Builders of small guided vehicles and ball-screw stages that run on 48 V batteries need a compact low-voltage AC servo motor with two fixed cables. It turns a wheel or screw for two shifts a day, in dust and splashes. It needs no holding brake. After a power cut the machine must know its position without a homing run.

It replaces other motors on the standard 60 mm face: a 60 mm square, four 5.5 mm holes on a 70 mm circle, a 50 h7 pilot 3 mm high, and a 14 h6 shaft reaching 30 mm, with a 5 × 5 × 20 key and an M5 end thread. M5 socket-head screws go in from the motor's side. The separate drive limits the current. It takes three phases and earth in 1 mm² ferrules, and feedback on a DE-9 plug with 4-40 lock screws. It supplies 5 V and a 3.6 V backup cell.

The maker builds small motors on its own lines, 20,000 of this one a year. Its moulds can't unscrew threads, and its hand assembly has no station for adjusting motors one by one.

| Need | Target or limit |
|---|---|
| Output from 48 V DC | 400 W at 3000 rpm |
| Torque | 1.27 N m rated, 3.81 N m peak |
| Shaft load | 245 N across, 18 mm before the mounting face, and 74 N pushing in |
| Bearing life at that load | 20,000 h at 3000 rpm |
| Length behind the mounting face | 105 mm at most |
| Height above the shaft's axis, with cables | 50 mm at most |
| Mass without cables | 1.5 kg at most |
| Surroundings | −20 to 40 °C, IP54 |
| Mounting plate for the rating | aluminium, 250 × 250 × 6 mm |
| Works cost | €60 at most |

**Design reasoning**

**Torque inside a 60 mm square**

The rating is consistent: 1.27 N m × 314 rad/s = 399 W. The hard part is making that torque within 105 mm of length, and getting the heat out through the flange.

A smaller motor with a 3:1 planetary stage would need a third of the torque. Its stack could shrink from 40 mm to about 13, but the gear stage takes some 35 mm. The motor gets 8 mm longer and gains backlash and gears to pay for, so the rotor drives the shaft directly.

I choose twelve slots and ten poles, with one coil on each tooth. A four-pole distributed winding has a pole pitch of 34 mm at mid-slot, so its end turns stand out about 15 mm at each end against 4 for tooth coils. That adds 22 mm and takes a 91 mm motor to 113. Ferrite magnets fail too. With about a third of the remanence of NdFeB they need a stack of some 120 mm.

The stator is 55 mm across with a 34 mm bore, in eighty 0.5 mm sheets. Over a rotor 32.9 mm across, rated torque is an air-gap shear of 1.27 / (2 × 34 × 10⁻⁶ m³) = 19 kPa, three times that at peak. Twenty N48SH magnets lie in two rows. Cogging repeats every 6 degrees, so the rows are set 3 degrees apart. One rotor sheet does this: its key is half the skew off a pole, and the front pack goes on turned over. At 3900 rpm a 3.1 g magnet pulls outward with only 8 N. Glue holds it and 0.15 mm of glass tape backs that up, leaving 0.4 mm of running gap.

Each coil has 25 turns of 0.65 mm copper. A phase is two pairs in parallel, which I estimate at 8.7 V between lines per 1000 rpm. A 48 V supply gives 34 V rms, so the motor reaches about 3900 rpm unloaded. At 10.2 A a phase of 0.13 Ω, hot, loses 3 × 10.2² × 0.186 = 58 W. The wire then carries 15 A/mm², so the heat path matters as much as the copper.

**A case that carries heat and lets a key past**

The housing is extruded 6063-T6. A die-cast tube 66 mm long with 1 degree of draft would have 1.15 mm a side to bore off, opening pores under the stator. The extrusion is straight and leaves 2.5 mm of wall at the flats. The stator is shrunk in by 0.08 mm, but between 20 and 100 °C the aluminium outgrows the steel by 0.05 mm. Tolerances can leave only 0.03 mm of shrink, so retaining compound may have to hold alone, at 0.02 MPa under peak torque.

The corners are cut back to 30.5 mm from the axis. A mounting screw stands at 35 mm and its head is 8.5 mm wide, which leaves 0.25 mm before coating. There is no room for a 10 mm washer.

Flange, rear cover and encoder cap have pockets, hubs and notches, so they are die-cast in A380 and turned where they fit. Four M3 × 75 screws clamp housing and cover to the flange. At 0.7 N m each pulls about 1.2 kN, and joint friction then holds some 20 N m, or 11 at −20 °C, against the peak of 3.81. Screws that long aren't standard, so we head our own.

**Holding the shaft while aluminium grows**

The bearings' middles are 60.5 mm apart. The side load puts 245 × 88 / 60.5 = 356 N on the front one and 111 N on the rear. With up to 104 N from the washers, the equivalent loads are 0.56 × 356 + 2 × 104 = 407 N and 270 N. For the 6202 (7650 / 407)³ and for the 6001 (5100 / 270)³ million turns are each about 37,000 h. Bending is highest at the 14.6 mm relief beside the shaft's collar: 111 N × 56 mm gives 20 MPa. A notch factor of 5 makes it 100, against some 250 that C45 bears in rotating bending.

The cost aim decides the seats: they are bored straight in the castings, without steel sleeves. A 35 mm seat opens by 0.03 mm against its bearing at 100 °C, so a stamped keeper with four M2 screws clamps the front outer ring. That ring stands 0.2 mm out of its seat, so the keeper always reaches it. The rear 6001 floats, and an O-ring in its seat stops it creeping. Two nested wave washers preload it with about 80 N, against the 74 N of thrust.

The shaft is turned and ground. The rotor packs are pressed on a knurl and keyed. Balance rings are sintered, with holes for putty.

**Two cables out through a flat side**

A power cable leaving the rear would need its gland and a bend of about 28 mm behind the motor, well past 105. So it leaves from the top flat and runs forward. Bought M12 glands take 7 mm at the very most, so a 7 mm cable gets an M16 with flats of at least 19 mm. Lying along the housing, its corners need 22 mm of height and end 52 mm above the axis. I draw a slimmer one, M10 × 1 with 11 mm flats. The outlet's male thread is moulded, half in each half of the mould. The nut's inner thread can't be, since our moulds don't unscrew, so it is chased.

Inside, the phases are soldered to a ring-shaped board that joins the coils. The earth core is soldered to a tag, which is screwed to the rear cover over a serrated washer. The feedback cable leaves the cap through a rubber boot, and a crimp on its shield takes a pull.

**An angle nobody adjusts**

An optical disc is dear and dislikes dust, and a resolver can't count turns on a small cell. I use a disc magnet on the shaft's end, 1.5 mm from a sensor chip. Its board has to count turns on the backup cell. Two dowels in the rear cover centre the board. The angle between sensor and winding is measured on a test run and stored, so no hand turns anything.

**Building and opening it**

The wound, varnished stator drops into the warm housing. The outlet goes on, and the phases are soldered through the open rear. The front bearing is clamped in the flange, the rotor pressed in and its circlip fitted. The housing is then guided over the rotor, because the magnets pull hard sideways. Rear cover, encoder and cap follow, then seal, key, shaft cap and warning label. Four screws open the cap, and a loop of slack lets it hang beside the motor while the board is changed.

**What holds and what is still open**

- Output and torque: 400 W, 1.27 and 3.81 N m are to be tested. On the given plate in 40 °C air I estimate 100 °C at the case and 130 °C in the winding, of the 155 its class allows.
- Shaft load: met for strength, with 100 of 250 MPa at the notch. The thrust can shift the shaft slightly, as told below.
- Bearing life: met for fatigue, with 37,000 h in each, against 20,000. The grease's life at 100 °C is to be tested.
- Length: met, 7.5 + 66 + 4 + 13.5 = 91 mm of 105.
- Height: met, about 44 of 50 mm where the feedback cable arches forward from its boot.
- Mass: 1.3 of 1.5 kg by estimate, so met if weighing agrees.
- −20 to 40 °C and IP54: to be tested. Three O-rings, a gasket, gland, boot and an FKM lip seal serve it.
- Standard face and cable ends: met in size (60 square, 4 × 5.5 on 70, 50 h7 × 3, 14 h6 × 30), key, thread, ferrules and plug. Room for the M5 heads isn't assured: ISO 2768-m lets the corner vary by 0.3 mm, so it needs a closer limit or a deeper cut.
- Position after a power cut: missed. The sensor chip knows only the angle within a turn and is off during the cut, so the board needs a counter that senses the magnet itself and runs on the backup cell. Which sensors can do this on 5 µA, where they sit in the magnet's field and how their count joins the chip's angle must be worked out, then tested. The model doesn't have this counter.
- Cost: not costed. It must be priced at 20,000 a year against the €60. The sleeveless seats, extruded housing, magnetic sensor and one insulator used at both ends serve it.

Two weak spots can burn someone. The case is too hot to touch at full load, so a yellow hot-surface label sits on the housing's side, and the manual must tell the machine's builder to shield the motor from hands. The winding has no temperature sensor, so the drive's current limit protects it alone. At 32 A the winding loses 3 × 32² × 0.186 = 571 W. Its 90 g of copper take 35 J a degree, so they warm by 16 degrees a second and would go from 130 to 155 °C in about 1.5 s. The manual must therefore demand a limit that acts over time too. In each phase the drive adds up the current's square less 10.2², never below zero, and at 920 A²s it holds the current to 10.2 A. That allows 32 A for 1 s, which ends near 146 °C by this estimate. The buyer must be asked whether the drive can do this; if not, the winding needs a sensor. The torque tests must show that the winding does stay below 155 °C. The manual must also demand a mounting that cools as well as the given plate.

Other weak spots stay open. The encoder's 105 °C socket and the NBR seals have little margin at the case's 100 °C, so both need grades for more heat. The washers' height can vary by 0.3 mm, about 24 N for the pair. At the loose end the thrust overcomes the preload and the shaft shifts by the front bearing's play. Closer lengths or stronger washers must stop that, with the bearings' life worked out again.

design.py (build123d, millimetres) builds the pieces and their assembly, and ends with product, the parts list, where each made piece names the folder of its shop programs. Its other words: bodies: what moves as one, the first standing still; joins: how the copies of a body hold; joints: a tree, each at 0 in the pose drawn; holds_by: the pair that keeps a setting, or hand, or load; loose: taken away before the rest moves; flexible: thin and springy; cables: drawn only; order: each copy with the way it comes from, and how far; show: about six seconds of the product at work; stands: false if it is held, hung or bolted down; mounted: what a wall, door or bench holds; in_place: wound, tied or threaded where it sits; yearly: how many are made in a year; spec: the ratings, loads, sizes and flows of such a product; lead: screwed in along its way; drives: what moves each axis; tolerances: datums, sizes and fits that matter, by piece. Part 1 of 3:

FILE: design.py
"""Low-voltage AC servo motor: 60 mm flange, 400 W, 48 V, 3000 rpm, with its two fixed cables."""

import math

from build123d import *


# Pieces on the motor's axis are built as seen from behind: z runs to the rear, y is up.
# A name that ends in _AT is a distance behind the mounting face.

# Body
FRAME = 60
AXIS_Z = FRAME / 2
FLAT_W = 39  # each flat, between the cut-back corners
CORNER_FLOOR = 30.5  # from the axis: room for the heads of the M5 mounting screws
LOBE_R, ROOT_R = 0.8, 2
FLANGE_T = 7.5
COVER_AT = 73.5  # the joint between housing and rear cover
CAP_AT = 77.5
BODY_L = 91
HOUSING_L, COVER_T, CAP_L = COVER_AT - FLANGE_T, CAP_AT - COVER_AT, BODY_L - CAP_AT
SCREW_X, SCREW_Y = 16.3, 26.7  # a screw in its lobe; each set of four stands like a pinwheel
CASE_SCREWS = [(-SCREW_X, SCREW_Y), (-SCREW_Y, -SCREW_X), (SCREW_X, -SCREW_Y), (SCREW_Y, SCREW_X)]
CAP_SCREWS = [(-x, y) for x, y in CASE_SCREWS]
M2, M3, M5 = 2, 3, 5
M2_CLEAR, M2_FREE, M3_CLEAR = 2.3, 2.4, 3.4
LEAD_IN = 0.4
STOCK = 0.5  # on the machined faces of the die castings
DRAFT, CORE_DRAFT = 1, 3  # degrees
CAST_R = 0.6  # in their inside corners
LABEL_SIDE, LABEL_R, LABEL_T, LABEL_AT = 25, 1.5, 0.1, 40  # the hot-surface warning, on the housing's side

# Spigots and their O-rings
SPIGOT_D, SPIGOT_PLAY, COVER_SPIGOT_L, CAP_SPIGOT_L = 54, 0.03, 4, 3
CORD, GROOVE_W, GROOVE_DEEP = 1, 1.4, 0.8  # each groove lies at its spigot's root, which leaves one unbroken land

# Front flange: the 60 mm servo face, pilot 50 h7 and 4 x 5.5 on a circle of 70
FLANGE_CORNER = 4.5
MOUNT_PCD, MOUNT_D, MOUNT_SINK = 70, 5.5, 6.7
PILOT_D, PILOT_H, PILOT_FIT = 50, 3, 0.012
RECESS_D, RECESS_RIM, RECESS_FLOOR = 45.4, -1.2, 1.5
BOSS_D, BOSS_H = 32, 2
RIBS, RIB_W, RIB_H = 6, 2.4, 1.2
SEAL_D, SEAL_W, SEAL_AT = 26, 4, -1.5  # a narrow seal for greased bearings
THROAT_D, RELIEF_D, RELIEF = 24, 29.5, 0.4
HUB_D, POCKET_D, POCKET_FLOOR, POCKET_ARC = 41, 49, 3.5, 68  # the arc in degrees
CASE_THREAD = 5.75  # deep

# Case screw: an M3 pan head of class 8.8, longer than those sold, on a shank of the thread's pitch diameter
CASE_HEAD_D, CASE_HEAD_H, CASE_HEAD_R, CROSS_L, CROSS_W, CROSS_DEEP = 5.6, 2.4, 1.2, 2.9, 0.6, 1.4
CASE_SCREW_L, CASE_SCREW_THREAD, CASE_SHANK_D = 75, 12, 2.7

# Bearings 6202 and 6001 (bore, inner ring, outside, width), and what holds them
FRONT_BEARING, FRONT_BEARING_AT = (15, 21.4, 35, 11), 4
REAR_BEARING, REAR_BEARING_AT = (12, 17.1, 28, 8), 66
BEARING_GRIP = 0.004  # both are ordered with clearance C3 for this fit, two shields, and polyurea grease for 160 C
KEEPER_D, KEEPER_BORE, KEEPER_T, KEEPER_SINK = 48, 31, 1.5, 4.5  # the sink takes an M2 head to ISO 10642
KEEPER_NIP, KEEPER_THREAD = 0.2, 5  # the front outer ring stands that far out of its seat, so that the keeper always clamps it
KEEPER_PCD, KEEPER_SCREWS, KEEPER_SCREW_L = 41, 4, 6
SHAFT_CLIP_T, SHAFT_CLIP_GROOVE, SHAFT_CLIP_SLOT = 1, 14.3, 1.1  # DIN 471 15 x 1
WAVE_OD, WAVE_ID, WAVE_T, WAVE_H = 27.6, 21, 0.3, 1.4  # 2.6 high when free
WAVES = 2  # nested: with the bearings' play taken up, their 80 N outweigh the rated thrust of 74 N
CREEP_RING_BORE, CREEP_RING_AT = 27.5, REAR_BEARING_AT + REAR_BEARING[3] / 2  # an O-ring keeps the floating outer ring from creeping
COLLAR_AT = FRONT_BEARING_AT + FRONT_BEARING[3]
HUB_END = COLLAR_AT - KEEPER_NIP
WAVE_AT = REAR_BEARING_AT + REAR_BEARING[3]
WAVE_FLOOR_AT = WAVE_AT + WAVE_H + (WAVES - 1) * WAVE_T

# Stator: 12 slots
SLOTS, STATOR_D, STATOR_BORE, SHRINK = 12, 55, 34, 0.08
SHEET, SHEETS, STACK_AT = 0.5, 80, 21.5
STACK = SHEET * SHEETS  # both stacks are gauged to this length within half a sheet, by a sheet more or less
LEDGE_RELIEF, LEDGE_RELIEF_L = 0.2, 1  # lets the first sheet lie flat on the housing's ledge
TOOTH_W, SHOE, SLOT_FLOOR, SLOT_MOUTH = 4.3, 17.7, 25.1, 2.2  # shoe and floor from the axis
FIRST_TOOTH = 30  # degrees
TEETH = [FIRST_TOOTH + k * 360 / SLOTS for k in range(SLOTS)]
PEG_D, PEG_L, PEG_R, PEGS = 1.2, 2, 26.2, 3  # their holes lie near the rim, where they don't choke the teeth's roots
WELD_GROOVE_D = 1.6
SLOT_R = 0.4
SLOT_COAT, COAT_ROOM = 0.13, 0.2  # the slots' insulation, least and most: class H epoxy powder, fused onto the welded stack in one pass and tested at 1000 V
INSULATOR_D, INSULATOR_BORE, INSULATOR_H, PAD_H, PAD_R = 53.6, 34, 4.2, 1.8, 0.75
INSULATOR_RING_BORE, INSULATOR_FLAT = 50.6, 26.3  # the flat keeps the gate's scar off the housing
LINK_BOARD_D, LINK_BOARD_BORE, LINK_BOARD_T = 54, 35, 1.2
LINK_BOARD_AT = STACK_AT + STACK + INSULATOR_H
POST_D, POST_H, POST_R, POST_HOLE, POSTS = 1.4, 2.2, 25.6, 1.6, 2  # they enter the board before the leads do
FEED_TEETH, FEED_R, FEED_HOLE = (0, 3, 4), 23.8, 1.5  # where U, V and W are soldered
FEED_ANGLES = [TEETH[k] - 180 / SLOTS for k in FEED_TEETH]  # over the lane between two coils, so that a core's tip and its solder stay clear of the end turns

# Coils: 25 turns in three layers. Between two coils a lane of 2.0 stays free for the winder's needle, which is 1.5 wide
COPPER_D, WIRE_D, WIRE_PITCH, WIRE_GAP = 0.65, 0.7, 0.71, 0.02  # the wire is drawn over its enamel
LAYER_TURNS, LAYER_BEND = (10, 9, 6), 0.4  # each layer bends that much wider than the one below
LAYER_STEP = WIRE_PITCH * math.sqrt(3) / 2  # each lies in the grooves of the one below
COIL_U, COIL_V = SHOE + COAT_ROOM + WIRE_GAP + WIRE_D / 2, TOOTH_W / 2 + COAT_ROOM + WIRE_GAP + WIRE_D / 2  # the innermost wire: along and across its tooth
LEAD_R, LEAD_BEND, LEAD_GROOVE, LEAD_HOLE, LEAD_OUT = 25.5, 1, 0.75, 1.3, 0.4  # the leads stand in grooves of the insulator
LEAD_STEP = (1.35, 1.15)  # the start lead steps from the slot into its groove: that far from the stack, and over that length
COIL_ENDS = [(math.sqrt(LEAD_R**2 - v**2), v) for v in (-COIL_V, COIL_V + 2 * LAYER_STEP)]  # start and finish

# Rotor: 10 poles on two packs
POLES, CORE_D, AIR_GAP, SKEW = 10, 27.6, 0.55, 3
CORE_RIB_W, CORE_RIB_H = 0.75, 0.5
CLEATS, CLEAT_D, CLEAT_H, CLEAT_R = 5, 1.5, 0.25, 11.7  # half-sheared pegs that lock each sheet to the next in the die
TAB_W, TAB_H, TAB_PLAY = 3, 1, 0.04  # a key in the bore, half the skew off a pole: the front pack goes on turned over
MAGNET_ARC, MAGNET_EDGE, MAGNET_L, GLUE = 32.6, 2.1, 19.8, 0.03  # the arc in degrees; two fit between the rings on the shortest stack
CROWN_D, TAPE_T = STATOR_BORE - 2 * AIR_GAP, 0.15
RING_D, RING_T, PUTTY_D, PUTTY_R = 32, 2.5, 3, 12

# Shaft: 14 h6 x 30, with a key to DIN 6885 and an M5 end thread; under its cap
SHAFT_D, SHAFT_OUT, SHAFT_FIT, END_THREAD = 14, 30, 0.005, 15
KEY_W, KEY_L, KEY_FLOOR, KEY_AT, KEY_GRIP = 5, 20, 4, -18, 0.02
CENTRE_D, CENTRE_ANGLE = 8, 60  # centre hole to DIN 332-D
RUN_OUT = 0.2  # of the grinding wheel, at both bearings' shoulders
SEAL_RAMP = (-3, -1.6)  # leads the seal's lip onto the journal
COLLAR_D, CORE_SEAT_D, KNURL_GRIP, SHOULDER_D, SHAFT_END = 19, 16, 0.08, 15.4, 75
CORE_SEAT = (STACK_AT - RING_T, STACK_AT + STACK + RING_T)
TAB_FLOOR = CORE_SEAT_D / 2 - TAB_H - 0.1  # the groove for the packs' keys, from the axis
HOLDER_PILOT_D, HOLDER_PILOT_L, HOLDER_THREAD = 6, 2, 10

# Blue shaft cap
GUARD_END, GUARD_D, GUARD_ROOT_D, GUARD_FLARE_D = -31.8, 17, 18, 23.4
GUARD_FLARE, GUARD_RIM, GUARD_MOUTH = -6.5, -3.6, -2.6
GUARD_KEY, GUARD_KEY_W, GUARD_DIMPLE_D, GUARD_DIMPLE = 11, 7.4, 6.8, 2.6
GUARD_GRIP, GUARD_WALL = 0.35, 1

# Rear cover and encoder
REAR_HUB_D, REAR_HOLE_D, COVER_RING_BORE = 33, 20, 50
CORE_NOTCH_W, CORE_NOTCH_H = 14, 1.8  # in the spigot, where the power cores come in
CARRIER_D, CARRIER_BORE, CARRIER_BOSS_D, CARRIER_PLAY, CARRIER_FLAT, CARRIER_END = 47, 42.6, 5.4, 0.36, 22.7, 12
ENCODER_D, ENCODER_FLAT, BOARD_T, ENCODER_SCREW_R, ENCODER_SCREW_ANGLES = 44, 18, 1.6, 19, (20, 160, 270)
DOWEL_D, DOWEL_L, DOWEL_DEEP, DOWEL_GRIP, DOWEL_ANGLES = 2.5, 10, 2.7, 0.02, (350, 190)  # they centre the sensor on the bearing's seat
DOWEL_DRILL, DOWEL_HOLE, DOWEL_SLOT = 2.3, 2.55, 3.1  # the board has a hole for one, and a slot for the other
EARTH_R, EARTH_ANGLE, EARTH_WASHER_T, TAG_T, TAG_EYE = 19.8, 117, 0.4, 0.3, 10.5
EARTH_SPAN = 2 * math.degrees(math.asin(TAG_EYE / 2 / EARTH_R))  # from the screw to the core's hole, under the tag's eye; the core is bonded to this metal, so the hole has no bush
HOLDER_AF, HOLDER_H, HOLDER_L, HOLDER_NECK = 13, 5, 9, 1.5
DISC_D, DISC_T, SENSOR_GAP, SENSOR_H = 10, 2.5, 1.5, 1.1  # the sensor reads over as much as 3 of air
ENCODER_AT = SHAFT_END + HOLDER_H + SENSOR_GAP + SENSOR_H
SOCKET_Y, SOCKET_W, SOCKET_L, SOCKET_H, SOCKET_PITCH, SOCKET_GRIP, PLUG_BACK = 10, 12.75, 6.1, 2, 1.5, 0.06, 1.6  # Molex Pico-Lock, 6 ways

# Encoder cap
CAP_WALL, CAP_ROOM_D, BARB_SEAT = 2.2, 53.2, 25.4  # the seat from the axis
NOTCH_R, FRONT_NOTCH, REAR_NOTCH = 3.2, 5, 3
BOOT_X, BOOT_AT, BOOT_HOLE = -2.8, 84.5, 6.6

# Feedback boot
BOOT_FOOT_D, BOOT_D, BOOT_KNEE, BOOT_NOSE, BOOT_TIP_D = 9, 8.2, 4.2, 9, 6.8
BOOT_RISE, BOOT_SWING = 22, -52  # degrees above level, and from +x
BOOT_STEM, BOOT_BARB_D, BOOT_BORE, BOOT_SQUEEZE, BOOT_HOLD = 4.3, 7.8, 4, 0.3, 7  # it holds that length of the jacket
BOOT_BARB_L = 1.4
CRIMP_D, CRIMP_L, CRIMP_WALL, CRIMP_FLANGE_D = 4.2, 5, 0.4, 7.6  # the sleeve on the shield, in the boot's stem

# Power outlet: built upright on the housing's top flat
OUTLET_AT, OUTLET_W, OUTLET_L, OUTLET_H, OUTLET_WALL = 66.8, 15.2, 12, 12.5, 1.7
OUTLET_BACK_R, OUTLET_EDGE_R, OUTLET_CORNER_R, OUTLET_DRAFT = 6, 2, 2.5, 3
FOOT_CORNERS, FOOT_BACK = [(13.7, -6.8, 6.5), (13.7, 5, 7)], (13.4, 10)  # its oval: x, y and radius on one side, and y and radius at the back
FOOT_H, FOOT_EDGE_R, FOOT_BLEND, FOOT_DRAFT = 5.5, 1, 0.5, 4
FOOT_CORES, FOOT_CORE_D = [(10, 3), (4.7, 8)], 2.2  # from below
EARS = [(-10.3, -1.5), (10.3, -1.5), (0, 8.7)]
EAR_PAD_D, EAR_PAD_CLEAR = 5, 0.3  # under each screw; the rear one ends that far short of the encoder cap
NOSE_ROOT, NOSE_SWING, NOSE_D, NOSE_L, NOSE_EDGE_R = (1, -0.8, 6.6), 16, 11.8, 10, 5
GLAND_THREAD, GLAND_PITCH, GLAND_SPIGOT, GLAND_BORE = 10, 1, 4, 7.2  # M10 x 1 for the gland's nut, which is slimmer than those sold for this cable
GLAND_DEPTH, GLAND_PLAY = 0.5, 0.1  # the thread is moulded, so its helix is drawn
NUT_STEPS, NUT_AF = [(12.4, 5.2), (12.2, 8.2), (10.6, 9.2)], 11  # each step's diameter and end; the flats take an 11 mm spanner
NUT_EDGE = 0.6
NUT_THREAD, NUT_ROOM_D, NUT_ROOM = 4.7, 9.1, 8
NUT_CONE, GLAND_SQUEEZE = 0.8, 0.5
GASKET_T, GASKET_GAP, GASKET_LIP, GASKET_BUSH, GASKET_R = 1, 0.8, 0.8, 2.4, 1.5
LEAD_SLOT_W, LEAD_SLOT_L, LEAD_SLOT_R, LEAD_SLOT_AT = 11.8, 6.4, 1.6, 67.7
EAR_THREAD, EAR_DRILLED = 3.1, 3.7  # deep; the holes lie outside the gasket, so they are blind

# Cables and what sits on them
POWER_D, FEEDBACK_D, POWER_CORE_D, SIGNAL_CORE_D = 7, 5, 2.1, 0.8
JACKET_GRIP = 0.4  # the bores of boot and gland sleeve are that much under their cables
CORES_AT = 68.8  # the power cores, clear of the connection board's joints
SIGNAL_LOOP_R, SIGNAL_LOOP_AT = 15, 87.8  # slack to hold the cap open
TIE_AT, TIE_W, TIE_T, TIE_SPAN, TIE_HEAD = (7, 44, 66.5), 3.6, 1.2, 6, (4.6, 6.2, 6.4)
TIE_STUB = 0.8
SLEEVE_WALL, PLUG_SLEEVE_L, PE_MARKER_L = 0.4, 12.5, 6.5
FERRULE_COLLAR_D, FERRULE_COLLAR_L, FERRULE_PIN_D, FERRULE_L = 3.8, 6.5, 1.7, 13

# Plug: D-sub DE-9, lock screws 25 apart
DSUB_FLANGE, DSUB_SHROUD, DSUB_CUP, DSUB_SCREWS = (30.8, 12.5, 1), (17.9, 9.3, 5.9), (17.2, 9.4, 4.5), 25
DSUB_PITCH, DSUB_ROWS, DSUB_WALL, LOCK_SCREW_D, LOCK_WAIST_D = 2.77, 2.84, 0.5, 2.8, 1.9
LOCK_OUT, LOCK_BACK = 5, 3.6  # the screws reach four turns into the drive's 4-40 posts, and slide back while the plug goes in
HOOD_W, HOOD_T, HOOD_L, HOOD_WALL, HOOD_EAR = 18.5, 13.4, 28.5, 1.2, (29.6, 9, 7.5)
HOOD_SCREW_X, HOOD_SCREW_Z, HOOD_SEAT, HOOD_END = 5, 21.5, 4, 2
HOOD_NECK_D, HOOD_NECK_L = 8, 2
SADDLE_BORE, SADDLE_L = 4.4, 4  # between the hood's two screws, which draw it onto the jacket
PLUG_AT, PLUG_SWING, PLUG_LEAN = (-135.5, 0, 24.4), 1, 38

UP = (Align.CENTER, Align.CENTER, Align.MIN)


def slope(degrees):
    return math.tan(math.radians(degrees))


def polar(r, degrees):
    return r * math.cos(math.radians(degrees)), r * math.sin(math.radians(degrees))


def half_section(*points):
    """The sketch of a round feature, from its (radius, z) corners; a third number rounds that corner."""
    return rounded_outline([(*p, 0)[:3] for p in points], Plane.XZ)


def spigot_outline(bore, root, tip):
    """A spigot for that bore, from its root to its tip, with O-ring groove and lead-in."""
    r, floor, way = (bore - SPIGOT_PLAY) / 2, bore / 2 - GROOVE_DEEP, math.copysign(1, tip - root)
    return [(floor, root), (floor, root + way * GROOVE_W), (r, root + way * GROOVE_W), (r, tip - way * LEAD_IN), (r - LEAD_IN, tip)]


def body_corners():
    """The body's outline: x, y and radius of each corner."""
    a, b = FLAT_W / 2, FRAME / 2
    root = CORNER_FLOOR * math.sqrt(2) - a
    quarter = [(b, a, LOBE_R), (root, a, ROOT_R), (a, root, ROOT_R), (a, b, LOBE_R)]
    return [(x * c - y * s, x * s + y * c, r) for c, s in ((1, 0), (0, 1), (-1, 0), (0, -1)) for x, y, r in quarter]


def rounded_outline(corners, plane=Plane.XY):
    """The sketch inside (x, y, radius) corners."""
    with BuildSketch(plane) as outline:
        Polygon(*[(x, y) for x, y, _ in corners], align=None)
        for radius in {r for _, _, r in corners if r}:
            fillet([v for v in outline.vertices() if any(r == radius and math.dist((v.X, v.Y), (x, y)) < 1e-4 for x, y, r in corners)], radius)
    return outline.sketch


def tapped_hole(d, pitch, thread, drilled, point=140):
    """The sketch of a blind tapped hole that runs from z = 0 toward +z."""
    core = (d - pitch) / 2
    return half_section((0, 0), (d / 2, 0), (d / 2, thread), (core, thread), (core, drilled), (0, drilled + core * slope(90 - point / 2)))


# ---------------------------------------------------------------- case


def ear_hole(x, z):
    """The tapped hole in the top flat for one of the outlet's screws."""
    mouth = Plane((x, FRAME / 2, z), z_dir=(0, -1, 0))
    with BuildPart() as hole:
        revolve(mouth * tapped_hole(M2, 0.4, EAR_THREAD, EAR_DRILLED), Axis(mouth.origin, mouth.z_dir))
    return hole.part


def flange_casting():
    """The front flange as it leaves the die."""
    front, back, end, lean = -PILOT_H - STOCK, FLANGE_T + STOCK, HUB_END + STOCK, slope(CORE_DRAFT)
    boss, hub, pocket, recess = BOSS_D / 2, HUB_D / 2, POCKET_D / 2, RECESS_D / 2
    seat, spigot, pilot = FRONT_BEARING[2] / 2, SPIGOT_D / 2 + STOCK, PILOT_D / 2 + STOCK
    rim, foot = (recess - lean * (RECESS_RIM + PILOT_H), RECESS_RIM), (boss + STOCK, RECESS_FLOOR)
    dish = (rim[1] - foot[1]) / (rim[0] - foot[0])
    with BuildPart() as rib:
        with BuildSketch(Plane.YZ.offset(boss - 1)):
            with Locations((0, foot[1] - dish * (1 + STOCK))):
                Trapezoid(RIB_W + 1, 2 * RIB_H, 78, rotation=180)
        extrude(amount=math.hypot(1, dish) * (recess + STOCK - boss + 1), dir=(1, 0, dish))
    with BuildPart() as pockets:
        with BuildSketch(Plane((0, 0, end), z_dir=(0, 0, -1))):
            with BuildLine():
                arc = CenterArc((0, 0), (hub + pocket) / 2, -POCKET_ARC / 2, POCKET_ARC)
            with PolarLocations(0, KEEPER_SCREWS):
                SlotArc(arc, pocket - hub)
        extrude(amount=end - POCKET_FLOOR, taper=CORE_DRAFT)
        fillet(pockets.edges().group_by(Axis.Z)[0], 2 * CAST_R)
    with BuildPart() as casting:
        with BuildSketch(Plane.XY.offset(back)):
            RectangleRounded(FRAME, FRAME, FLANGE_CORNER)
        extrude(amount=-(back + STOCK), taper=DRAFT)
        revolve(half_section((0, front), (pilot - lean * PILOT_H, front), (pilot, -STOCK, CAST_R), (pilot + 1, -STOCK), (pilot + 1, 0), (0, 0)), Axis.Z)
        # spigot and bearing's hub; the webs between their pockets take the keeper's screws
        revolve(half_section((0, 0), (spigot + 1, 0), (spigot + 1, back), (spigot, back, CAST_R), (spigot - slope(DRAFT) * (end - back), end), (0, end)), Axis.Z)
        add(pockets.part, mode=Mode.SUBTRACT)
        # the dished recess inside the pilot, with its ribs and the seal's boss
        revolve(half_section((0, front), (recess + lean * STOCK, front), (*rim, CAST_R), (*foot, CAST_R), (boss, -BOSS_H), (SEAL_D / 2, SEAL_AT), (0, SEAL_AT)), Axis.Z, mode=Mode.SUBTRACT)
        with PolarLocations(0, RIBS):
            add(rib.part)
        # cored for seal, bearing and mounting holes
        seal_floor, seat_floor = SEAL_AT + SEAL_W - STOCK, FRONT_BEARING_AT + STOCK
        revolve(half_section((0, SEAL_AT), (SEAL_D / 2 - STOCK, SEAL_AT), (SEAL_D / 2 - 0.7, seal_floor, CAST_R), (THROAT_D / 2 - STOCK, seal_floor), (THROAT_D / 2 - 0.7, seat_floor),
                             (seat - 0.8, seat_floor, CAST_R), (seat - 0.25, end), (0, end)), Axis.Z, mode=Mode.SUBTRACT)
        with Locations((0, 0, -STOCK)), PolarLocations(MOUNT_PCD / 2, 4, 45):
            Cone(MOUNT_D / 2 - 0.2, MOUNT_D / 2 - 0.65, back + STOCK, align=UP, mode=Mode.SUBTRACT)
    return casting.part


def make_front_flange():
    pilot, seat, seal_floor, shoulder = (PILOT_D - PILOT_FIT) / 2, FRONT_BEARING[2] / 2, SEAL_AT + SEAL_W, FRONT_BEARING_AT
    with BuildPart() as flange:
        add(flange_casting())
        # mounting face and pilot
        revolve(half_section((FRAME, 0), (pilot, 0), (pilot, LEAD_IN - PILOT_H), (pilot - LEAD_IN, -PILOT_H), (0, -PILOT_H), (0, -2 * PILOT_H), (FRAME, -2 * PILOT_H)), Axis.Z, mode=Mode.SUBTRACT)
        # back face and spigot
        revolve(half_section((FRAME, FLANGE_T), *spigot_outline(SPIGOT_D, FLANGE_T, HUB_END), (0, HUB_END), (0, HUB_END + 1), (FRAME, HUB_END + 1)), Axis.Z, mode=Mode.SUBTRACT)
        # seats of seal and bearing
        revolve(half_section((0, SEAL_AT - 1), (SEAL_D / 2 + LEAD_IN, SEAL_AT - 1), (SEAL_D / 2 + LEAD_IN, SEAL_AT - LEAD_IN / 2), (SEAL_D / 2, SEAL_AT + LEAD_IN), (SEAL_D / 2, seal_floor), (THROAT_D / 2, seal_floor),
                             (THROAT_D / 2, shoulder - RELIEF), (RELIEF_D / 2, shoulder - RELIEF), (RELIEF_D / 2, shoulder), (seat, shoulder),
                             (seat, HUB_END - LEAD_IN), (seat + LEAD_IN, HUB_END), (0, HUB_END)), Axis.Z, mode=Mode.SUBTRACT)
        with Locations(Plane.XY.rotated((180, 0, 0))), PolarLocations(MOUNT_PCD / 2, 4, 45):
            CounterSinkHole(MOUNT_D / 2, MOUNT_SINK / 2, counter_sink_angle=90)
        with Locations(*[(x, y, FLANGE_T) for x, y in CASE_SCREWS]):
            Hole(M3 / 2, CASE_THREAD)
            Hole(1.25, CASE_THREAD + 0.8)
        with Locations((0, 0, HUB_END)), PolarLocations(KEEPER_PCD / 2, KEEPER_SCREWS, 45):
            Hole(M2 / 2, KEEPER_THREAD)
            Hole(0.8, KEEPER_THREAD + 0.8)
    return flange.part


def make_bearing_keeper():
    with BuildPart() as keeper:
        with BuildSketch():
            Circle(KEEPER_D / 2)
            Circle(KEEPER_BORE / 2, mode=Mode.SUBTRACT)
        extrude(amount=KEEPER_T)
        with Locations((0, 0, KEEPER_T)), PolarLocations(KEEPER_PCD / 2, KEEPER_SCREWS, 45):
            CounterSinkHole(M2_FREE / 2, KEEPER_SINK / 2, counter_sink_angle=90)
    return keeper.part


def make_housing():
    front, seat, shoulder = SPIGOT_D / 2, STATOR_D / 2, STACK_AT - FLANGE_T
    with BuildPart() as housing:
        extrude(rounded_outline(body_corners()), HOUSING_L)
        with Locations(*CASE_SCREWS, *CAP_SCREWS):
            Hole(M3_CLEAR / 2)
        revolve(half_section((0, 0), (front + LEAD_IN, 0), (front, LEAD_IN), (front, shoulder), (seat + LEDGE_RELIEF, shoulder), (seat + LEDGE_RELIEF, shoulder + LEDGE_RELIEF_L / 2),
                             (seat, shoulder + LEDGE_RELIEF_L), (seat, HOUSING_L - LEAD_IN), (seat + LEAD_IN, HOUSING_L), (0, HOUSING_L)), Axis.Z, mode=Mode.SUBTRACT)
        # under the power outlet: the leads' slot and two tapped holes
        with BuildSketch(Plane.XZ.offset(-FRAME / 2)):
            with Locations((0, LEAD_SLOT_AT - FLANGE_T)):
                RectangleRounded(LEAD_SLOT_W, LEAD_SLOT_L, LEAD_SLOT_R)
        extrude(amount=FRAME / 4, mode=Mode.SUBTRACT)
        for x, y in EARS[:2]:
            add(ear_hole(x, OUTLET_AT + y - FLANGE_T), mode=Mode.SUBTRACT)
    return housing.part


def cover_casting():
    """The rear cover as it leaves the die; z = 0 lies on the housing."""
    back, lean, hub, seat = COVER_T + STOCK, slope(CORE_DRAFT), REAR_HUB_D / 2, REAR_BEARING[2] / 2
    mouth, floor = REAR_BEARING_AT - COVER_AT - STOCK, WAVE_FLOOR_AT - COVER_AT - STOCK
    spigot, inner, ring, register = STATOR_D / 2 + STOCK, COVER_RING_BORE / 2, SPIGOT_D / 2 + STOCK, CARRIER_D / 2 - STOCK
    with BuildPart() as casting:
        extrude(rounded_outline(body_corners(), Plane.XY.offset(back)), -(back + STOCK), taper=DRAFT)
        revolve(half_section((0, 0), (spigot + 1, 0), (spigot + 1, -STOCK), (spigot, -STOCK, CAST_R), (spigot - lean * COVER_SPIGOT_L, -STOCK - COVER_SPIGOT_L), (hub + 1, -STOCK - COVER_SPIGOT_L), (hub + 1, mouth), (0, mouth)), Axis.Z)
        revolve(half_section((hub, mouth), (hub + lean * -mouth, 0, CAST_R), (inner - 0.3, 0, CAST_R), (inner + 0.3, mouth)), Axis.Z, mode=Mode.SUBTRACT)
        with BuildSketch(Plane.XZ.offset(-FRAME / 2)) as notch:
            with Locations((0, CORE_NOTCH_H - COVER_SPIGOT_L)):
                Trapezoid(CORE_NOTCH_W + COVER_SPIGOT_L, COVER_SPIGOT_L, 60, align=(Align.CENTER, Align.MAX))
            fillet(notch.vertices().group_by(Axis.Y)[-1], CAST_R)
        extrude(amount=FRAME / 2 - EARTH_R, mode=Mode.SUBTRACT)
        revolve(half_section((register - 1, 1), (ring + 1, 1), (ring + 1, back), (ring, back, CAST_R), (ring - lean * CAP_SPIGOT_L, back + CAP_SPIGOT_L), (register + 0.1, back + CAP_SPIGOT_L), (register - 0.2, back, CAST_R), (register - 1, back)), Axis.Z)
        revolve(half_section((0, mouth), (seat - 0.25, mouth), (seat - 0.75, floor, CAST_R), (REAR_HOLE_D / 2 - STOCK, floor), (REAR_HOLE_D / 2 - 0.7, back), (0, back)), Axis.Z, mode=Mode.SUBTRACT)
    return casting.part


def make_rear_cover():
    seat, mouth, floor = REAR_BEARING[2] / 2, REAR_BEARING_AT - COVER_AT, WAVE_FLOOR_AT - COVER_AT
    register, top, inner = CARRIER_D / 2, COVER_T + CAP_SPIGOT_L, COVER_RING_BORE / 2 - 1
    with BuildPart() as cover:
        add(cover_casting())
        # front: face, spigot and the floating bearing's seat
        revolve(half_section((FRAME, 0), *spigot_outline(STATOR_D, 0, -COVER_SPIGOT_L), (inner, -COVER_SPIGOT_L), (inner, mouth), (seat + LEAD_IN, mouth), (seat, mouth + LEAD_IN), (seat, floor),
                             (REAR_HOLE_D / 2, floor), (REAR_HOLE_D / 2, top), (0, top), (0, mouth - 1), (FRAME, mouth - 1)), Axis.Z, mode=Mode.SUBTRACT)
        with Locations((0, 0, CREEP_RING_AT - COVER_AT)):
            Cylinder(seat + GROOVE_DEEP, GROOVE_W, mode=Mode.SUBTRACT)
        # back: face, spigot for the cap and register for the encoder
        revolve(half_section((FRAME, COVER_T), *spigot_outline(SPIGOT_D, COVER_T, top), (register + LEAD_IN, top), (register, top - LEAD_IN), (register, COVER_T), (0, COVER_T), (0, top + 1), (FRAME, top + 1)), Axis.Z, mode=Mode.SUBTRACT)
        with Locations(*CASE_SCREWS, polar(EARTH_R, EARTH_ANGLE - EARTH_SPAN)):
            Hole(M3_CLEAR / 2)
        with Locations(*CAP_SCREWS, polar(EARTH_R, EARTH_ANGLE)):
            Hole(M3 / 2)
        with Locations(*[polar(ENCODER_SCREW_R, a) for a in ENCODER_SCREW_ANGLES]):
            Hole(M2 / 2)
        with Locations(*[(*polar(ENCODER_SCREW_R, a), COVER_T) for a in DOWEL_ANGLES]):
            Hole((DOWEL_D - DOWEL_GRIP) / 2, DOWEL_DEEP)
            Hole(DOWEL_DRILL / 2, DOWEL_DEEP + 0.5)
        add(ear_hole(0, OUTLET_AT + EARS[2][1] - COVER_AT), mode=Mode.SUBTRACT)
    return cover.part


def notch_outline(x, y, plane):
    """The sketch of the notch round the screw at x, y, which opens to both faces of its lobe."""
    with BuildSketch(plane) as notch:
        with Locations((x + math.copysign(2 * NOTCH_R, x), y + math.copysign(2 * NOTCH_R, y))):
            RectangleRounded(6 * NOTCH_R, 6 * NOTCH_R, NOTCH_R)
    return notch.sketch


def cap_casting():
    """The encoder cap as it leaves the die; z = 0 lies on the rear cover."""
    room = CAP_L - CAP_WALL + STOCK
    with BuildPart() as casting:
        extrude(rounded_outline(body_corners(), Plane.XY.offset(-STOCK)), CAP_L + STOCK, dir=(0, 0, 1))
        draft(casting.faces().filter_by(Axis.Z, reverse=True), Plane.XY.offset(-STOCK), DRAFT)
        with BuildPart(Plane.XY.offset(-STOCK), mode=Mode.SUBTRACT) as hollow:
            Cone(CAP_ROOM_D / 2, CAP_ROOM_D / 2 - room * slope(CORE_DRAFT), room, align=UP)
            with Locations(Location((0, BARB_SEAT, 0), (DRAFT, 0, 0))):
                Box(FRAME, FRAME, FRAME, align=(Align.CENTER, Align.MIN, Align.CENTER), mode=Mode.SUBTRACT)  # an even wall for the boot
            fillet(hollow.faces().sort_by(Axis.Z)[-1].edges(), CAST_R)
        for x, y in CASE_SCREWS:
            extrude(notch_outline(x, y, Plane.XY.offset(-STOCK)), FRONT_NOTCH + STOCK, taper=CORE_DRAFT, mode=Mode.SUBTRACT)
        for x, y in CAP_SCREWS:
            extrude(notch_outline(x, y, Plane.XY.offset(CAP_L)), -REAR_NOTCH, taper=CORE_DRAFT, mode=Mode.SUBTRACT)
    return casting.part


def make_encoder_cap():
    seat, deep = SPIGOT_D / 2, CAP_SPIGOT_L + LEAD_IN
    with BuildPart() as cap:
        add(cap_casting())
        revolve(half_section((0, -1), (FRAME, -1), (FRAME, 0), (seat + LEAD_IN, 0), (seat, LEAD_IN), (seat, deep), (0, deep)), Axis.Z, mode=Mode.SUBTRACT)
        with Locations(*CAP_SCREWS):
            Hole(M3_CLEAR / 2)
        with BuildSketch(Plane.XZ.offset(-FRAME / 2)):
            with Locations((BOOT_X, BOOT_AT - CAP_AT)):
                Circle(BOOT_HOLE / 2)
        extrude(amount=FRAME / 4, mode=Mode.SUBTRACT)
    return cap.part


def make_case_screw():
    """z = 0 is the underside of the head."""
    head, shank, thread, tip = CASE_HEAD_D / 2, CASE_SHANK_D / 2, M3 / 2, -CASE_SCREW_L
    with BuildPart() as screw:
        revolve(half_section((0, tip), (thread, tip), (thread, tip + CASE_SCREW_THREAD), (shank, tip + CASE_SCREW_THREAD), (shank, 0), (head, 0), (head, CASE_HEAD_H, CASE_HEAD_R), (0, CASE_HEAD_H)), Axis.Z)
        with BuildSketch(Plane.XY.offset(CASE_HEAD_H)):
            Rectangle(CROSS_L, CROSS_W)
            Rectangle(CROSS_W, CROSS_L)
        extrude(amount=-CROSS_DEEP, mode=Mode.SUBTRACT)
    return screw.part


# ---------------------------------------------------------------- stator


def slot_wall():
    """One wall of a slot that lies along +x: the end of the lip, its root, and the corner at the floor."""
    c, s, flank = math.cos(math.pi / SLOTS), math.sin(math.pi / SLOTS), TOOTH_W / 2
    return [(u * c + v * s, u * s - v * c) for u, v in ((SHOE, SHOE_TIP), (SHOE, flank), ((SLOT_FLOOR - flank * s) / c, flank))]


def mirrored(corners):
    return corners + [(x, -y, r) for x, y, r in reversed(corners)]


SHOE_TIP = (SHOE * math.sin(math.pi / SLOTS) - SLOT_MOUTH / 2) / math.cos(math.pi / SLOTS)  # from the tooth's middle


def slot_corners():
    tip, root, floor = slot_wall()
    return mirrored([(STATOR_BORE / 2 - 1, SLOT_MOUTH / 2, 0), (*tip, 0), (*root, SLOT_R), (*floor, SLOT_R)])


def make_stator_lamination():
    with BuildPart() as lamination:
        with BuildSketch():
            Circle((STATOR_D + SHRINK) / 2)
            Circle(STATOR_BORE / 2, mode=Mode.SUBTRACT)
            with PolarLocations(0, SLOTS, 180 / SLOTS):
                add(rounded_outline(slot_corners()), mode=Mode.SUBTRACT)
            with PolarLocations(PEG_R, PEGS):
                Circle(PEG_D / 2, mode=Mode.SUBTRACT)  # for the stacking pins, then the insulators' pegs
            with PolarLocations(STATOR_D / 2, PEGS, 180 / PEGS):
                Circle(WELD_GROOVE_D / 2, mode=Mode.SUBTRACT)
        extrude(amount=SHEET)
    return lamination.part


def make_end_insulator():
    outer, bore, lean = INSULATOR_D / 2, INSULATOR_BORE / 2, slope(DRAFT / 2) * INSULATOR_H
    flank, post = TOOTH_W / 2, POST_D / 2
    with BuildPart() as tooth:
        with BuildSketch(Plane.YZ.offset(SHOE - 0.2)) as pad:
            Rectangle(TOOTH_W, PAD_H, align=(Align.CENTER, Align.MIN))
            fillet(pad.vertices().group_by(Axis.Y)[-1], PAD_R)  # the wire bends over this
        extrude(amount=INSULATOR_FLAT - SHOE)
        extrude(rounded_outline(mirrored([(bore - 1, SHOE_TIP - 0.4, 0), (SHOE, SHOE_TIP, 0), (SHOE, flank, 0), (SHOE + COAT_ROOM, flank - 0.4, 0)])), INSULATOR_H, dir=(0, 0, 1))  # keeps the end turns out of the bore
    with BuildPart() as pin:
        revolve(half_section((0, 0), (post, 0), (post, POST_H - 0.5), (post - 0.3, POST_H), (0, POST_H)), Axis.Z)
    with BuildPart() as insulator:
        Cone(outer, outer - lean, INSULATOR_H, align=UP)
        with BuildSketch():
            RegularPolygon(SLOT_FLOOR - COAT_ROOM, SLOTS, major_radius=False)
            Circle(INSULATOR_RING_BORE / 2, mode=Mode.INTERSECT)
        extrude(amount=INSULATOR_H, taper=-DRAFT / 2, mode=Mode.SUBTRACT)
        split(bisect_by=Plane((-INSULATOR_FLAT, 0, 0), z_dir=(1, 0, -slope(DRAFT / 2))))
        with BuildSketch():
            with PolarLocations(0, SLOTS), Locations(*[(u - 0.5, v) for u, v in COIL_ENDS]):
                SlotCenterToCenter(1, LEAD_GROOVE)
        extrude(amount=INSULATOR_H, mode=Mode.SUBTRACT)
        with PolarLocations(0, SLOTS):
            add(tooth.part)
        Cone(bore, bore + lean, INSULATOR_H, align=UP, mode=Mode.SUBTRACT)
        with BuildSketch():
            with PolarLocations(PEG_R, PEGS):
                Circle(PEG_D / 2 - 0.12)
        extrude(amount=-PEG_L)
        with Locations((0, 0, INSULATOR_H)), PolarLocations(POST_R, POSTS, 180 / SLOTS):
            add(pin.part)
    return insulator.part


def coil_corners():
    """The wire's path round a tooth that lies along +x, as (corner, radius): one layer inward, one outward and one inward again."""
    first, second, third = LAYER_TURNS
    end, tip = STACK / 2 + PAD_H + WIRE_GAP + WIRE_D / 2, STACK / 2 + INSULATOR_H + LINK_BOARD_T + LEAD_OUT

    def corner(layer, place, side, way, level):
        return (COIL_U + place * WIRE_PITCH, side * (COIL_V + layer * LAYER_STEP), way * (end + level * WIRE_PITCH)), PAD_R + 0.05 + WIRE_D / 2 + layer * LAYER_BEND

    # each turn's layer, and its place on the way to the front and on the way back
    turns = [(0, k, k) for k in reversed(range(first))] + [(1, k + 0.5, k + 0.5) for k in range(second)] + [(2, second - 1 - k, second - 2 - k) for k in range(third)]
    (start_u, start_v), (finish_u, finish_v), step = *COIL_ENDS, STACK / 2 + LEAD_STEP[0]
    corners = [((start_u, start_v, tip), 0), ((start_u, start_v, step + LEAD_STEP[1]), LEAD_BEND), ((COIL_U + (first - 1) * WIRE_PITCH, start_v, step), LEAD_BEND)]
    for k, (layer, down, up) in enumerate(turns):
        corners += [corner(layer, down, -1, -1, layer), corner(layer, up, 1, -1, layer)]
        for next_layer, next_down, _ in turns[k + 1:k + 2]:
            level = next_layer + (k == first)  # the second layer's first turn climbs over the step up from the first
            corners += [corner(layer, up, 1, 1, level), corner(next_layer, next_down, -1, 1, level)]
    last, _ = corner(layer, up, 1, 1, layer)
    corners += [(last, LEAD_BEND), ((finish_u, finish_v, last[2]), LEAD_BEND), ((finish_u, finish_v, tip), 0)]
    return [(Vector(p), r) for p, r in corners]


def make_coil():
    corners = coil_corners()
    at = start = corners[0][0]
    with BuildPart() as coil:
        with BuildLine() as path:
            for (before, _), (corner, radius), (after, _) in zip(corners, corners[1:], corners[2:]):
                way, on = (corner - before).normalized(), (after - corner).normalized()
                set_back = radius * slope(way.get_angle(on) / 2)
                Line(at, corner - way * set_back)
                at = corner + on * set_back
                TangentArc(corner - way * set_back, at, tangent=way)
            Line(at, corners[-1][0])
        with BuildSketch(Plane(start, z_dir=(0, 0, -1))):
            Circle(WIRE_D / 2)
        sweep(path=path.wire())
    return coil.part


def lead_at(tooth, end):
    """Where the start (0) or finish (1) of a tooth's coil passes the connection board."""
    u, v = COIL_ENDS[end]
    return polar(math.hypot(u, v), TEETH[tooth] + math.degrees(math.atan2(v, u)))


def make_connection_board():
    with BuildPart() as board:
        with BuildSketch():
            Circle(LINK_BOARD_D / 2)
            Circle(LINK_BOARD_BORE / 2, mode=Mode.SUBTRACT)
            with Locations(*[lead_at(k, end) for k in range(SLOTS) for end in (0, 1)]):
                Circle(LEAD_HOLE / 2, mode=Mode.SUBTRACT)
            with Locations(*[polar(FEED_R, a) for a in FEED_ANGLES]):
                Circle(FEED_HOLE / 2, mode=Mode.SUBTRACT)
            with PolarLocations(POST_R, POSTS, FIRST_TOOTH + 180 / SLOTS):
                Circle(POST_HOLE / 2, mode=Mode.SUBTRACT)
        extrude(amount=LINK_BOARD_T)
    return board.part


# ---------------------------------------------------------------- rotor


def shaft_outline(stock=0.0):
    """Radius and z from the tip to the rear end, with that much stock on the three ground seats."""
    out, front, rear = (SHAFT_D - SHAFT_FIT) / 2 + stock, (FRONT_BEARING[0] + BEARING_GRIP) / 2 + stock, (REAR_BEARING[0] + BEARING_GRIP) / 2 + stock
    clip, groove, core = FRONT_BEARING_AT - SHAFT_CLIP_SLOT, SHAFT_CLIP_GROOVE / 2, (CORE_SEAT_D + KNURL_GRIP) / 2
    front_relief, rear_relief = FRONT_BEARING[0] / 2 - RUN_OUT, REAR_BEARING[0] / 2 - RUN_OUT
    return [(out - stock - 0.5, -SHAFT_OUT), (out, 0.5 + stock - SHAFT_OUT), (out, SEAL_RAMP[0]), (front, SEAL_RAMP[1]),
            (front, clip), (groove, clip), (groove, FRONT_BEARING_AT), (front, FRONT_BEARING_AT),
            (front, COLLAR_AT - SHAFT_CLIP_SLOT), (front_relief, COLLAR_AT - SHAFT_CLIP_SLOT), (front_relief, COLLAR_AT), (COLLAR_D / 2, COLLAR_AT), (COLLAR_D / 2, CORE_SEAT[0]),
            (core, CORE_SEAT[0]), (core, CORE_SEAT[1]), (SHOULDER_D / 2, REAR_BEARING_AT),
            (rear_relief, REAR_BEARING_AT), (rear_relief, REAR_BEARING_AT + SHAFT_CLIP_SLOT), (rear, REAR_BEARING_AT + SHAFT_CLIP_SLOT),
            (rear, SHAFT_END - LEAD_IN - stock), (rear - stock - LEAD_IN, SHAFT_END)]


def make_shaft():
    """z = 0 is the mounting face. The core's seat has a straight knurl."""
    with BuildPart() as shaft:
        revolve(half_section((0, -SHAFT_OUT), *shaft_outline(), (0, SHAFT_END)), Axis.Z)
        revolve(Pos(0, 0, -SHAFT_OUT) * tapped_hole(M5, 0.8, END_THREAD, END_THREAD + 2), Axis.Z, mode=Mode.SUBTRACT)
        revolve(half_section((0, -SHAFT_OUT), (CENTRE_D / 2, -SHAFT_OUT), (0, CENTRE_D / 2 / slope(CENTRE_ANGLE / 2) - SHAFT_OUT)), Axis.Z, mode=Mode.SUBTRACT)
        revolve(Pos(0, 0, SHAFT_END) * Rot(180, 0, 0) * tapped_hole(M5, 0.8, HOLDER_THREAD + 0.5, HOLDER_THREAD + 2.5), Axis.Z, mode=Mode.SUBTRACT)
        pilot, deep = HOLDER_PILOT_D / 2, SHAFT_END - HOLDER_PILOT_L - LEAD_IN
        revolve(half_section((0, deep), (pilot, deep), (pilot, SHAFT_END - LEAD_IN), (pilot + LEAD_IN, SHAFT_END), (0, SHAFT_END)), Axis.Z, mode=Mode.SUBTRACT)
        with BuildSketch(Plane.YZ.offset(KEY_FLOOR)):
            with Locations((0, KEY_AT)):
                SlotOverall(KEY_L - KEY_GRIP, KEY_W - KEY_GRIP, rotation=90)
        extrude(amount=KEY_W, mode=Mode.SUBTRACT)
        with BuildSketch(Plane.YZ.offset(TAB_FLOOR)):
            SlotCenterPoint((0, (STACK_AT + REAR_BEARING_AT) / 2), (0, STACK_AT), TAB_W)
        extrude(amount=TAB_W, mode=Mode.SUBTRACT)
    return shaft.part


def make_rotor_lamination():
    """Its key lies on +x."""
    with BuildPart() as lamination:
        with BuildSketch():
            Circle(CORE_D / 2)
            with PolarLocations(CORE_D / 2, POLES, (SKEW + 360 / POLES) / 2):
                Rectangle(2 * CORE_RIB_H, CORE_RIB_W)  # sets the magnets' places
            Circle(CORE_SEAT_D / 2, mode=Mode.SUBTRACT)
            with Locations((CORE_SEAT_D / 2, 0)):
                Rectangle(2 * TAB_H, TAB_W - TAB_PLAY)
        extrude(amount=SHEET)
        with PolarLocations(CLEAT_R, CLEATS, SKEW / 2):
            Cylinder(CLEAT_D / 2, SHEET + CLEAT_H, align=UP)
            Cylinder(CLEAT_D / 2, CLEAT_H, align=UP, mode=Mode.SUBTRACT)
    return lamination.part


def make_balance_ring():
    with BuildPart() as ring:
        with BuildSketch():
            Circle(RING_D / 2)
            Circle(CORE_SEAT_D / 2, mode=Mode.SUBTRACT)
            with PolarLocations(PUTTY_R, POLES):
                Circle(PUTTY_D / 2, mode=Mode.SUBTRACT)  # for balancing putty, and for the pegs of the pack's last sheet
        extrude(amount=RING_T)
    return ring.part


def make_rotor_magnet():
    inner, half = CORE_D / 2 + GLUE, MAGNET_ARC / 2
    with BuildPart() as magnet:
        with BuildSketch():
            with BuildLine():
                seat = ThreePointArc(polar(inner, -half), (inner, 0), polar(inner, half))
                crown = ThreePointArc(polar(inner + MAGNET_EDGE, -half), (CROWN_D / 2, 0), polar(inner + MAGNET_EDGE, half))
                Line(seat @ 0, crown @ 0)
                Line(seat @ 1, crown @ 1)
            make_face()
        extrude(amount=MAGNET_L / 2, both=True)
    return magnet.part


def make_tube(bore, wall, length):
    with BuildPart() as tube:
        with BuildSketch():
            Circle(bore / 2 + wall)
            Circle(bore / 2, mode=Mode.SUBTRACT)
        extrude(amount=length)
    return tube.part


def holder_outline():
    """Radius and z of the holder's stud, from its tip to the head."""
    pilot, neck, thread = HOLDER_PILOT_D / 2 - 0.01, 1.9, M5 / 2
    return [(thread - 0.6, -HOLDER_L), (thread, 0.6 - HOLDER_L), (thread, -HOLDER_PILOT_L - HOLDER_NECK), (neck, -HOLDER_PILOT_L - HOLDER_NECK), (neck, -HOLDER_PILOT_L),
            (pilot - 0.3, -HOLDER_PILOT_L), (pilot, 0.3 - HOLDER_PILOT_L), (pilot, 0)]


def make_magnet_holder():
    with BuildPart() as holder:
        with BuildSketch():
            RegularPolygon(HOLDER_AF / 2, 6, major_radius=False)
        extrude(amount=HOLDER_H)
        revolve(half_section((0, -HOLDER_L), *holder_outline(), (0, 0)), Axis.Z)
        with Locations((0, 0, HOLDER_H)):
            Hole(DISC_D / 2 + GLUE, DISC_T)
    return holder.part


def make_shaft_cap():
    """z = 0 is the mounting face."""
    grip, wall = (SHAFT_D - GUARD_GRIP) / 2, GUARD_WALL
    dimple, floor, mouth = GUARD_DIMPLE_D / 2, GUARD_END + GUARD_DIMPLE, GUARD_FLARE_D / 2
    with BuildPart() as cap:
        revolve(half_section((0, GUARD_END), (GUARD_D / 2 - 0.5, GUARD_END), (GUARD_D / 2, GUARD_END + 0.5), (GUARD_ROOT_D / 2, GUARD_FLARE, 1), (mouth - 0.05, GUARD_RIM), (mouth, GUARD_MOUTH), (0, GUARD_MOUTH)), Axis.Z)
        with BuildSketch(Plane.XY.offset(GUARD_RIM)):
            with Locations((GUARD_KEY / 2, 0)):
                RectangleRounded(GUARD_KEY, GUARD_KEY_W + 0.4, 1.5)
        extrude(amount=GUARD_END - GUARD_RIM, taper=0.6)
        with BuildSketch(Plane.XY.offset(GUARD_MOUTH)):
            with Locations((KEY_FLOOR + KEY_W / 2, 0)):
                RectangleRounded(KEY_W + 0.8, KEY_W + 0.8, 0.6)
        extrude(amount=-SHAFT_OUT - GUARD_MOUTH, taper=0.6, mode=Mode.SUBTRACT)
        # the bore grips the shaft's tip, and the dimple's cone lies in its centre hole
        revolve(half_section((0, floor + wall), (dimple - 0.6, floor + wall), (CENTRE_D / 2 - 0.15, -SHAFT_OUT, 0.3), (grip, -SHAFT_OUT, 0.4), (grip + 0.5, GUARD_FLARE + 0.6), (mouth - 1.4, GUARD_MOUTH), (0, GUARD_MOUTH)), Axis.Z, mode=Mode.SUBTRACT)
        revolve(half_section((0, GUARD_END), (dimple, GUARD_END), (dimple - 1.2, floor, 0.5), (0, floor)), Axis.Z, mode=Mode.SUBTRACT)
    return cap.part

# ---------------------------------------------------------------- encoder


def make_encoder_carrier():
    outer, bore, high, lean = (CARRIER_D - CARRIER_PLAY) / 2, CARRIER_BORE / 2, ENCODER_AT - CAP_AT, slope(DRAFT)
    reach = (CARRIER_BORE + 2) / 2 - ENCODER_SCREW_R
    with BuildPart() as carrier:
        revolve(half_section((bore, 0), (outer, 0), (outer - lean * high, high), (bore + lean * high, high)), Axis.Z)
        for y, side in ((CARRIER_END, Align.MIN), (-CARRIER_FLAT, Align.MAX)):  # open at the top for the cores and the earth tag; the flat keeps the gate's scar off the register
            with BuildSketch():
                with Locations((0, y)):
                    Rectangle(CARRIER_D, CARRIER_D, align=(Align.CENTER, side))
            extrude(amount=high, taper=-DRAFT, mode=Mode.SUBTRACT)
        for angle in (*ENCODER_SCREW_ANGLES, *DOWEL_ANGLES):
            with BuildSketch(Plane.XY.rotated((0, 0, angle))):
                with Locations((ENCODER_SCREW_R, 0)):
                    Circle(CARRIER_BOSS_D / 2)
                    Rectangle(reach, CARRIER_BOSS_D, align=(Align.MIN, Align.CENTER))
            extrude(amount=high, taper=DRAFT)
        for angles, hole in ((ENCODER_SCREW_ANGLES, M2_FREE / 2), (DOWEL_ANGLES, (DOWEL_D + CARRIER_PLAY) / 2)):
            with Locations(*[polar(ENCODER_SCREW_R, a) for a in angles]):
                Cone(hole, hole + lean * high, high, align=UP, mode=Mode.SUBTRACT)
    return carrier.part


def make_encoder_board():
    with BuildPart() as board:
        with BuildSketch():
            Circle(ENCODER_D / 2)
            with Locations((0, ENCODER_FLAT)):
                Rectangle(ENCODER_D, ENCODER_D, align=(Align.CENTER, Align.MIN), mode=Mode.SUBTRACT)
            with Locations(*[polar(ENCODER_SCREW_R, a) for a in ENCODER_SCREW_ANGLES]):
                Circle(M2_FREE / 2, mode=Mode.SUBTRACT)
            with Locations(polar(ENCODER_SCREW_R, DOWEL_ANGLES[0])):
                Circle(DOWEL_HOLE / 2, mode=Mode.SUBTRACT)
            with Locations(polar(ENCODER_SCREW_R, DOWEL_ANGLES[1])):
                SlotOverall(DOWEL_SLOT, DOWEL_HOLE, mode=Mode.SUBTRACT)
        extrude(amount=BOARD_T)
    return board.part


def make_angle_sensor():
    """TSSOP-16, hanging under z = 0."""
    with BuildPart() as chip:
        with BuildSketch():
            Rectangle(4.4, 5)
        extrude(amount=-SENSOR_H)
        with BuildSketch():
            with GridLocations(0, 0.65, 1, 8):
                Rectangle(6.4, 0.25)
        extrude(amount=-0.3)
    return chip.part


def make_encoder_socket():
    """It stands on z = 0 and opens toward +y; the cavity lies off centre, which keys the plug."""
    with BuildPart() as socket:
        Box(SOCKET_W, SOCKET_L, SOCKET_H, align=UP)
        with Locations((0, 2, 0.45)):
            Box(SOCKET_W - 2, SOCKET_L, SOCKET_H - 0.7, align=UP, mode=Mode.SUBTRACT)
    return socket.part


def make_encoder_plug():
    # Its two side latches lock inside the socket and are not drawn
    with BuildPart() as plug:
        with Locations((0, SOCKET_L / 2, 0.45)):
            Box(SOCKET_W - 2 + SOCKET_GRIP, SOCKET_L - 2, SOCKET_H - 0.7, align=(Align.CENTER, Align.MAX, Align.MIN))
        with Locations((0, (SOCKET_L + PLUG_BACK) / 2, 0.1)):
            Box(SOCKET_W, PLUG_BACK, SOCKET_H - 0.1, align=UP)
    return plug.part


# ---------------------------------------------------------------- cable outlets


def boot_nose():
    """The plane at the boot's knee that faces along its nose."""
    return Plane((0, 0, BOOT_KNEE), x_dir=(0, 1, 0), z_dir=(math.cos(math.radians(BOOT_RISE)), 0, math.sin(math.radians(BOOT_RISE))))


def make_feedback_boot():
    r, stem, barb = BOOT_D / 2, BOOT_HOLE / 2 + 0.15, BOOT_BARB_D / 2
    with BuildPart() as boot:
        with BuildSketch(Plane.XZ):
            with BuildLine():
                Polyline((0, BOOT_KNEE + r), (0, -BOOT_STEM - BOOT_BARB_L), (stem - 0.4, -BOOT_STEM - BOOT_BARB_L), (barb, -BOOT_STEM - 0.3), (barb, -BOOT_STEM), (stem, -BOOT_STEM), (stem, 0), (BOOT_FOOT_D / 2, 0), (BOOT_FOOT_D / 2, 1), (r, 1.6), (r, BOOT_KNEE))
                RadiusArc((r, BOOT_KNEE), (0, BOOT_KNEE + r), -r)
            make_face()
        revolve(axis=Axis.Z)
        with Locations(boot_nose()):
            Cone(r - 0.2, BOOT_TIP_D / 2, BOOT_NOSE, align=UP)
            Cylinder((FEEDBACK_D - JACKET_GRIP) / 2, BOOT_NOSE, align=UP, mode=Mode.SUBTRACT)
        with Locations((0, 0, BOOT_KNEE + 1)):
            Cylinder(BOOT_BORE / 2, 3 * BOOT_STEM, align=(Align.CENTER, Align.CENTER, Align.MAX), mode=Mode.SUBTRACT)
    return boot.part


def make_shield_crimp():
    """z = 0 lies on the end of the boot's stem. It keeps the barb spread, and its flange is wider than the cap's hole."""
    r, bore, flange = CRIMP_D / 2, CRIMP_D / 2 - CRIMP_WALL, CRIMP_FLANGE_D / 2
    with BuildPart() as crimp:
        revolve(half_section((bore, -CRIMP_WALL), (flange, -CRIMP_WALL), (flange, 0), (r, 0), (r, CRIMP_L - 0.4), (r - 0.2, CRIMP_L), (bore, CRIMP_L)), Axis.Z)
    return crimp.part


def outlet_nose(along=0.0):
    """The plane across the outlet's nose, that far from its root; its y is up."""
    across, way = Vector(*polar(1, NOSE_SWING)), Vector(*polar(1, NOSE_SWING - 90))
    return Plane(Vector(NOSE_ROOT) + way * along, x_dir=across, z_dir=way)


def hood_outline(z):
    """The sketch of the outlet's hood at that height. Its sides, its back and its nose each round over into the flat top with a radius of their own."""
    def inset(radius):
        rise = max(z - OUTLET_H + radius, 0)
        return (z - NOSE_ROOT[2]) * slope(OUTLET_DRAFT) + radius - math.sqrt(max(radius**2 - rise**2, 0))

    def flank(side, along, radius):
        return tuple(outlet_nose(along).from_local_coords((side * (NOSE_D / 2 - inset(radius)), 0, 0)))[:2]

    edge = inset(OUTLET_EDGE_R)
    w, front, back, r = OUTLET_W / 2 - edge, edge - OUTLET_L / 2, OUTLET_L / 2 - inset(OUTLET_BACK_R), OUTLET_CORNER_R - edge / 2
    left, right = (flank(side, NOSE_L + 1, NOSE_EDGE_R) for side in (-1, 1))
    with BuildSketch(Plane.XY.offset(z)) as outline:
        with BuildLine():
            FilletPolyline((r - w + 0.5, front), (-w, front), (-w, back), (w, back), (w, back - r - 0.5), radius=r)
            Bezier((w, back - r - 0.5), (w, front), flank(1, 0.6 * NOSE_L, NOSE_EDGE_R - 1), right)
            Line(right, left)
            Bezier(left, flank(-1, 0.4 * NOSE_L, NOSE_EDGE_R - 1), (flank(-1, 0.3 * NOSE_L, OUTLET_EDGE_R)[0], front), (r - w + 0.5, front))
        make_face()
    return outline.sketch


def outlet_room():
    """The room in the hood, where the cores turn down into the housing."""
    with BuildPart() as room:
        with BuildSketch(Plane.XY.offset(GASKET_GAP)):
            Rectangle(OUTLET_W - 2 * OUTLET_WALL, OUTLET_L - 2 * OUTLET_WALL)
        extrude(amount=OUTLET_H - GASKET_GAP - OUTLET_WALL, taper=DRAFT)
        fillet(room.edges().group_by(Axis.Z)[-1].sort_by(Axis.Y)[-1], OUTLET_BACK_R - OUTLET_WALL)
        rim = room.faces().sort_by(Axis.Z)[0].edges()
        fillet([e for e in room.edges() if e not in rim and not (abs(e.center().X) < 1 and e.center().Y > 0)], OUTLET_WALL / 2)
    return room.part


def gland_thread(play, length):
    """The solid of the gland's male thread, from z = 0 at the nose's end, and that much larger in radius."""
    crest, root, p = GLAND_THREAD / 2 + play, GLAND_THREAD / 2 + play - GLAND_DEPTH, GLAND_PITCH
    tip, flank = (p / 2 - GLAND_DEPTH * slope(30)) / 2, (GLAND_DEPTH + 0.1) * slope(30)
    with BuildPart() as turn:
        with BuildLine() as path:
            Helix(p, p, crest)
        sweep(half_section((root - 0.1, -tip - flank), (crest, -tip), (crest, tip), (root - 0.1, tip + flank)), path.wire(), is_frenet=True)
    with BuildPart() as thread:
        with Locations(Location((0, 0, -3 * p), (0, 0, 45))):
            Cylinder(root, length + 6 * p, align=UP)
        for k in range(-1, math.ceil(length / p) + 1):
            add(Pos(0, 0, k * p) * turn.part)
        split(bisect_by=Plane.XY)
        split(bisect_by=Plane.XY.offset(length), keep=Keep.BOTTOM)
    return thread.part
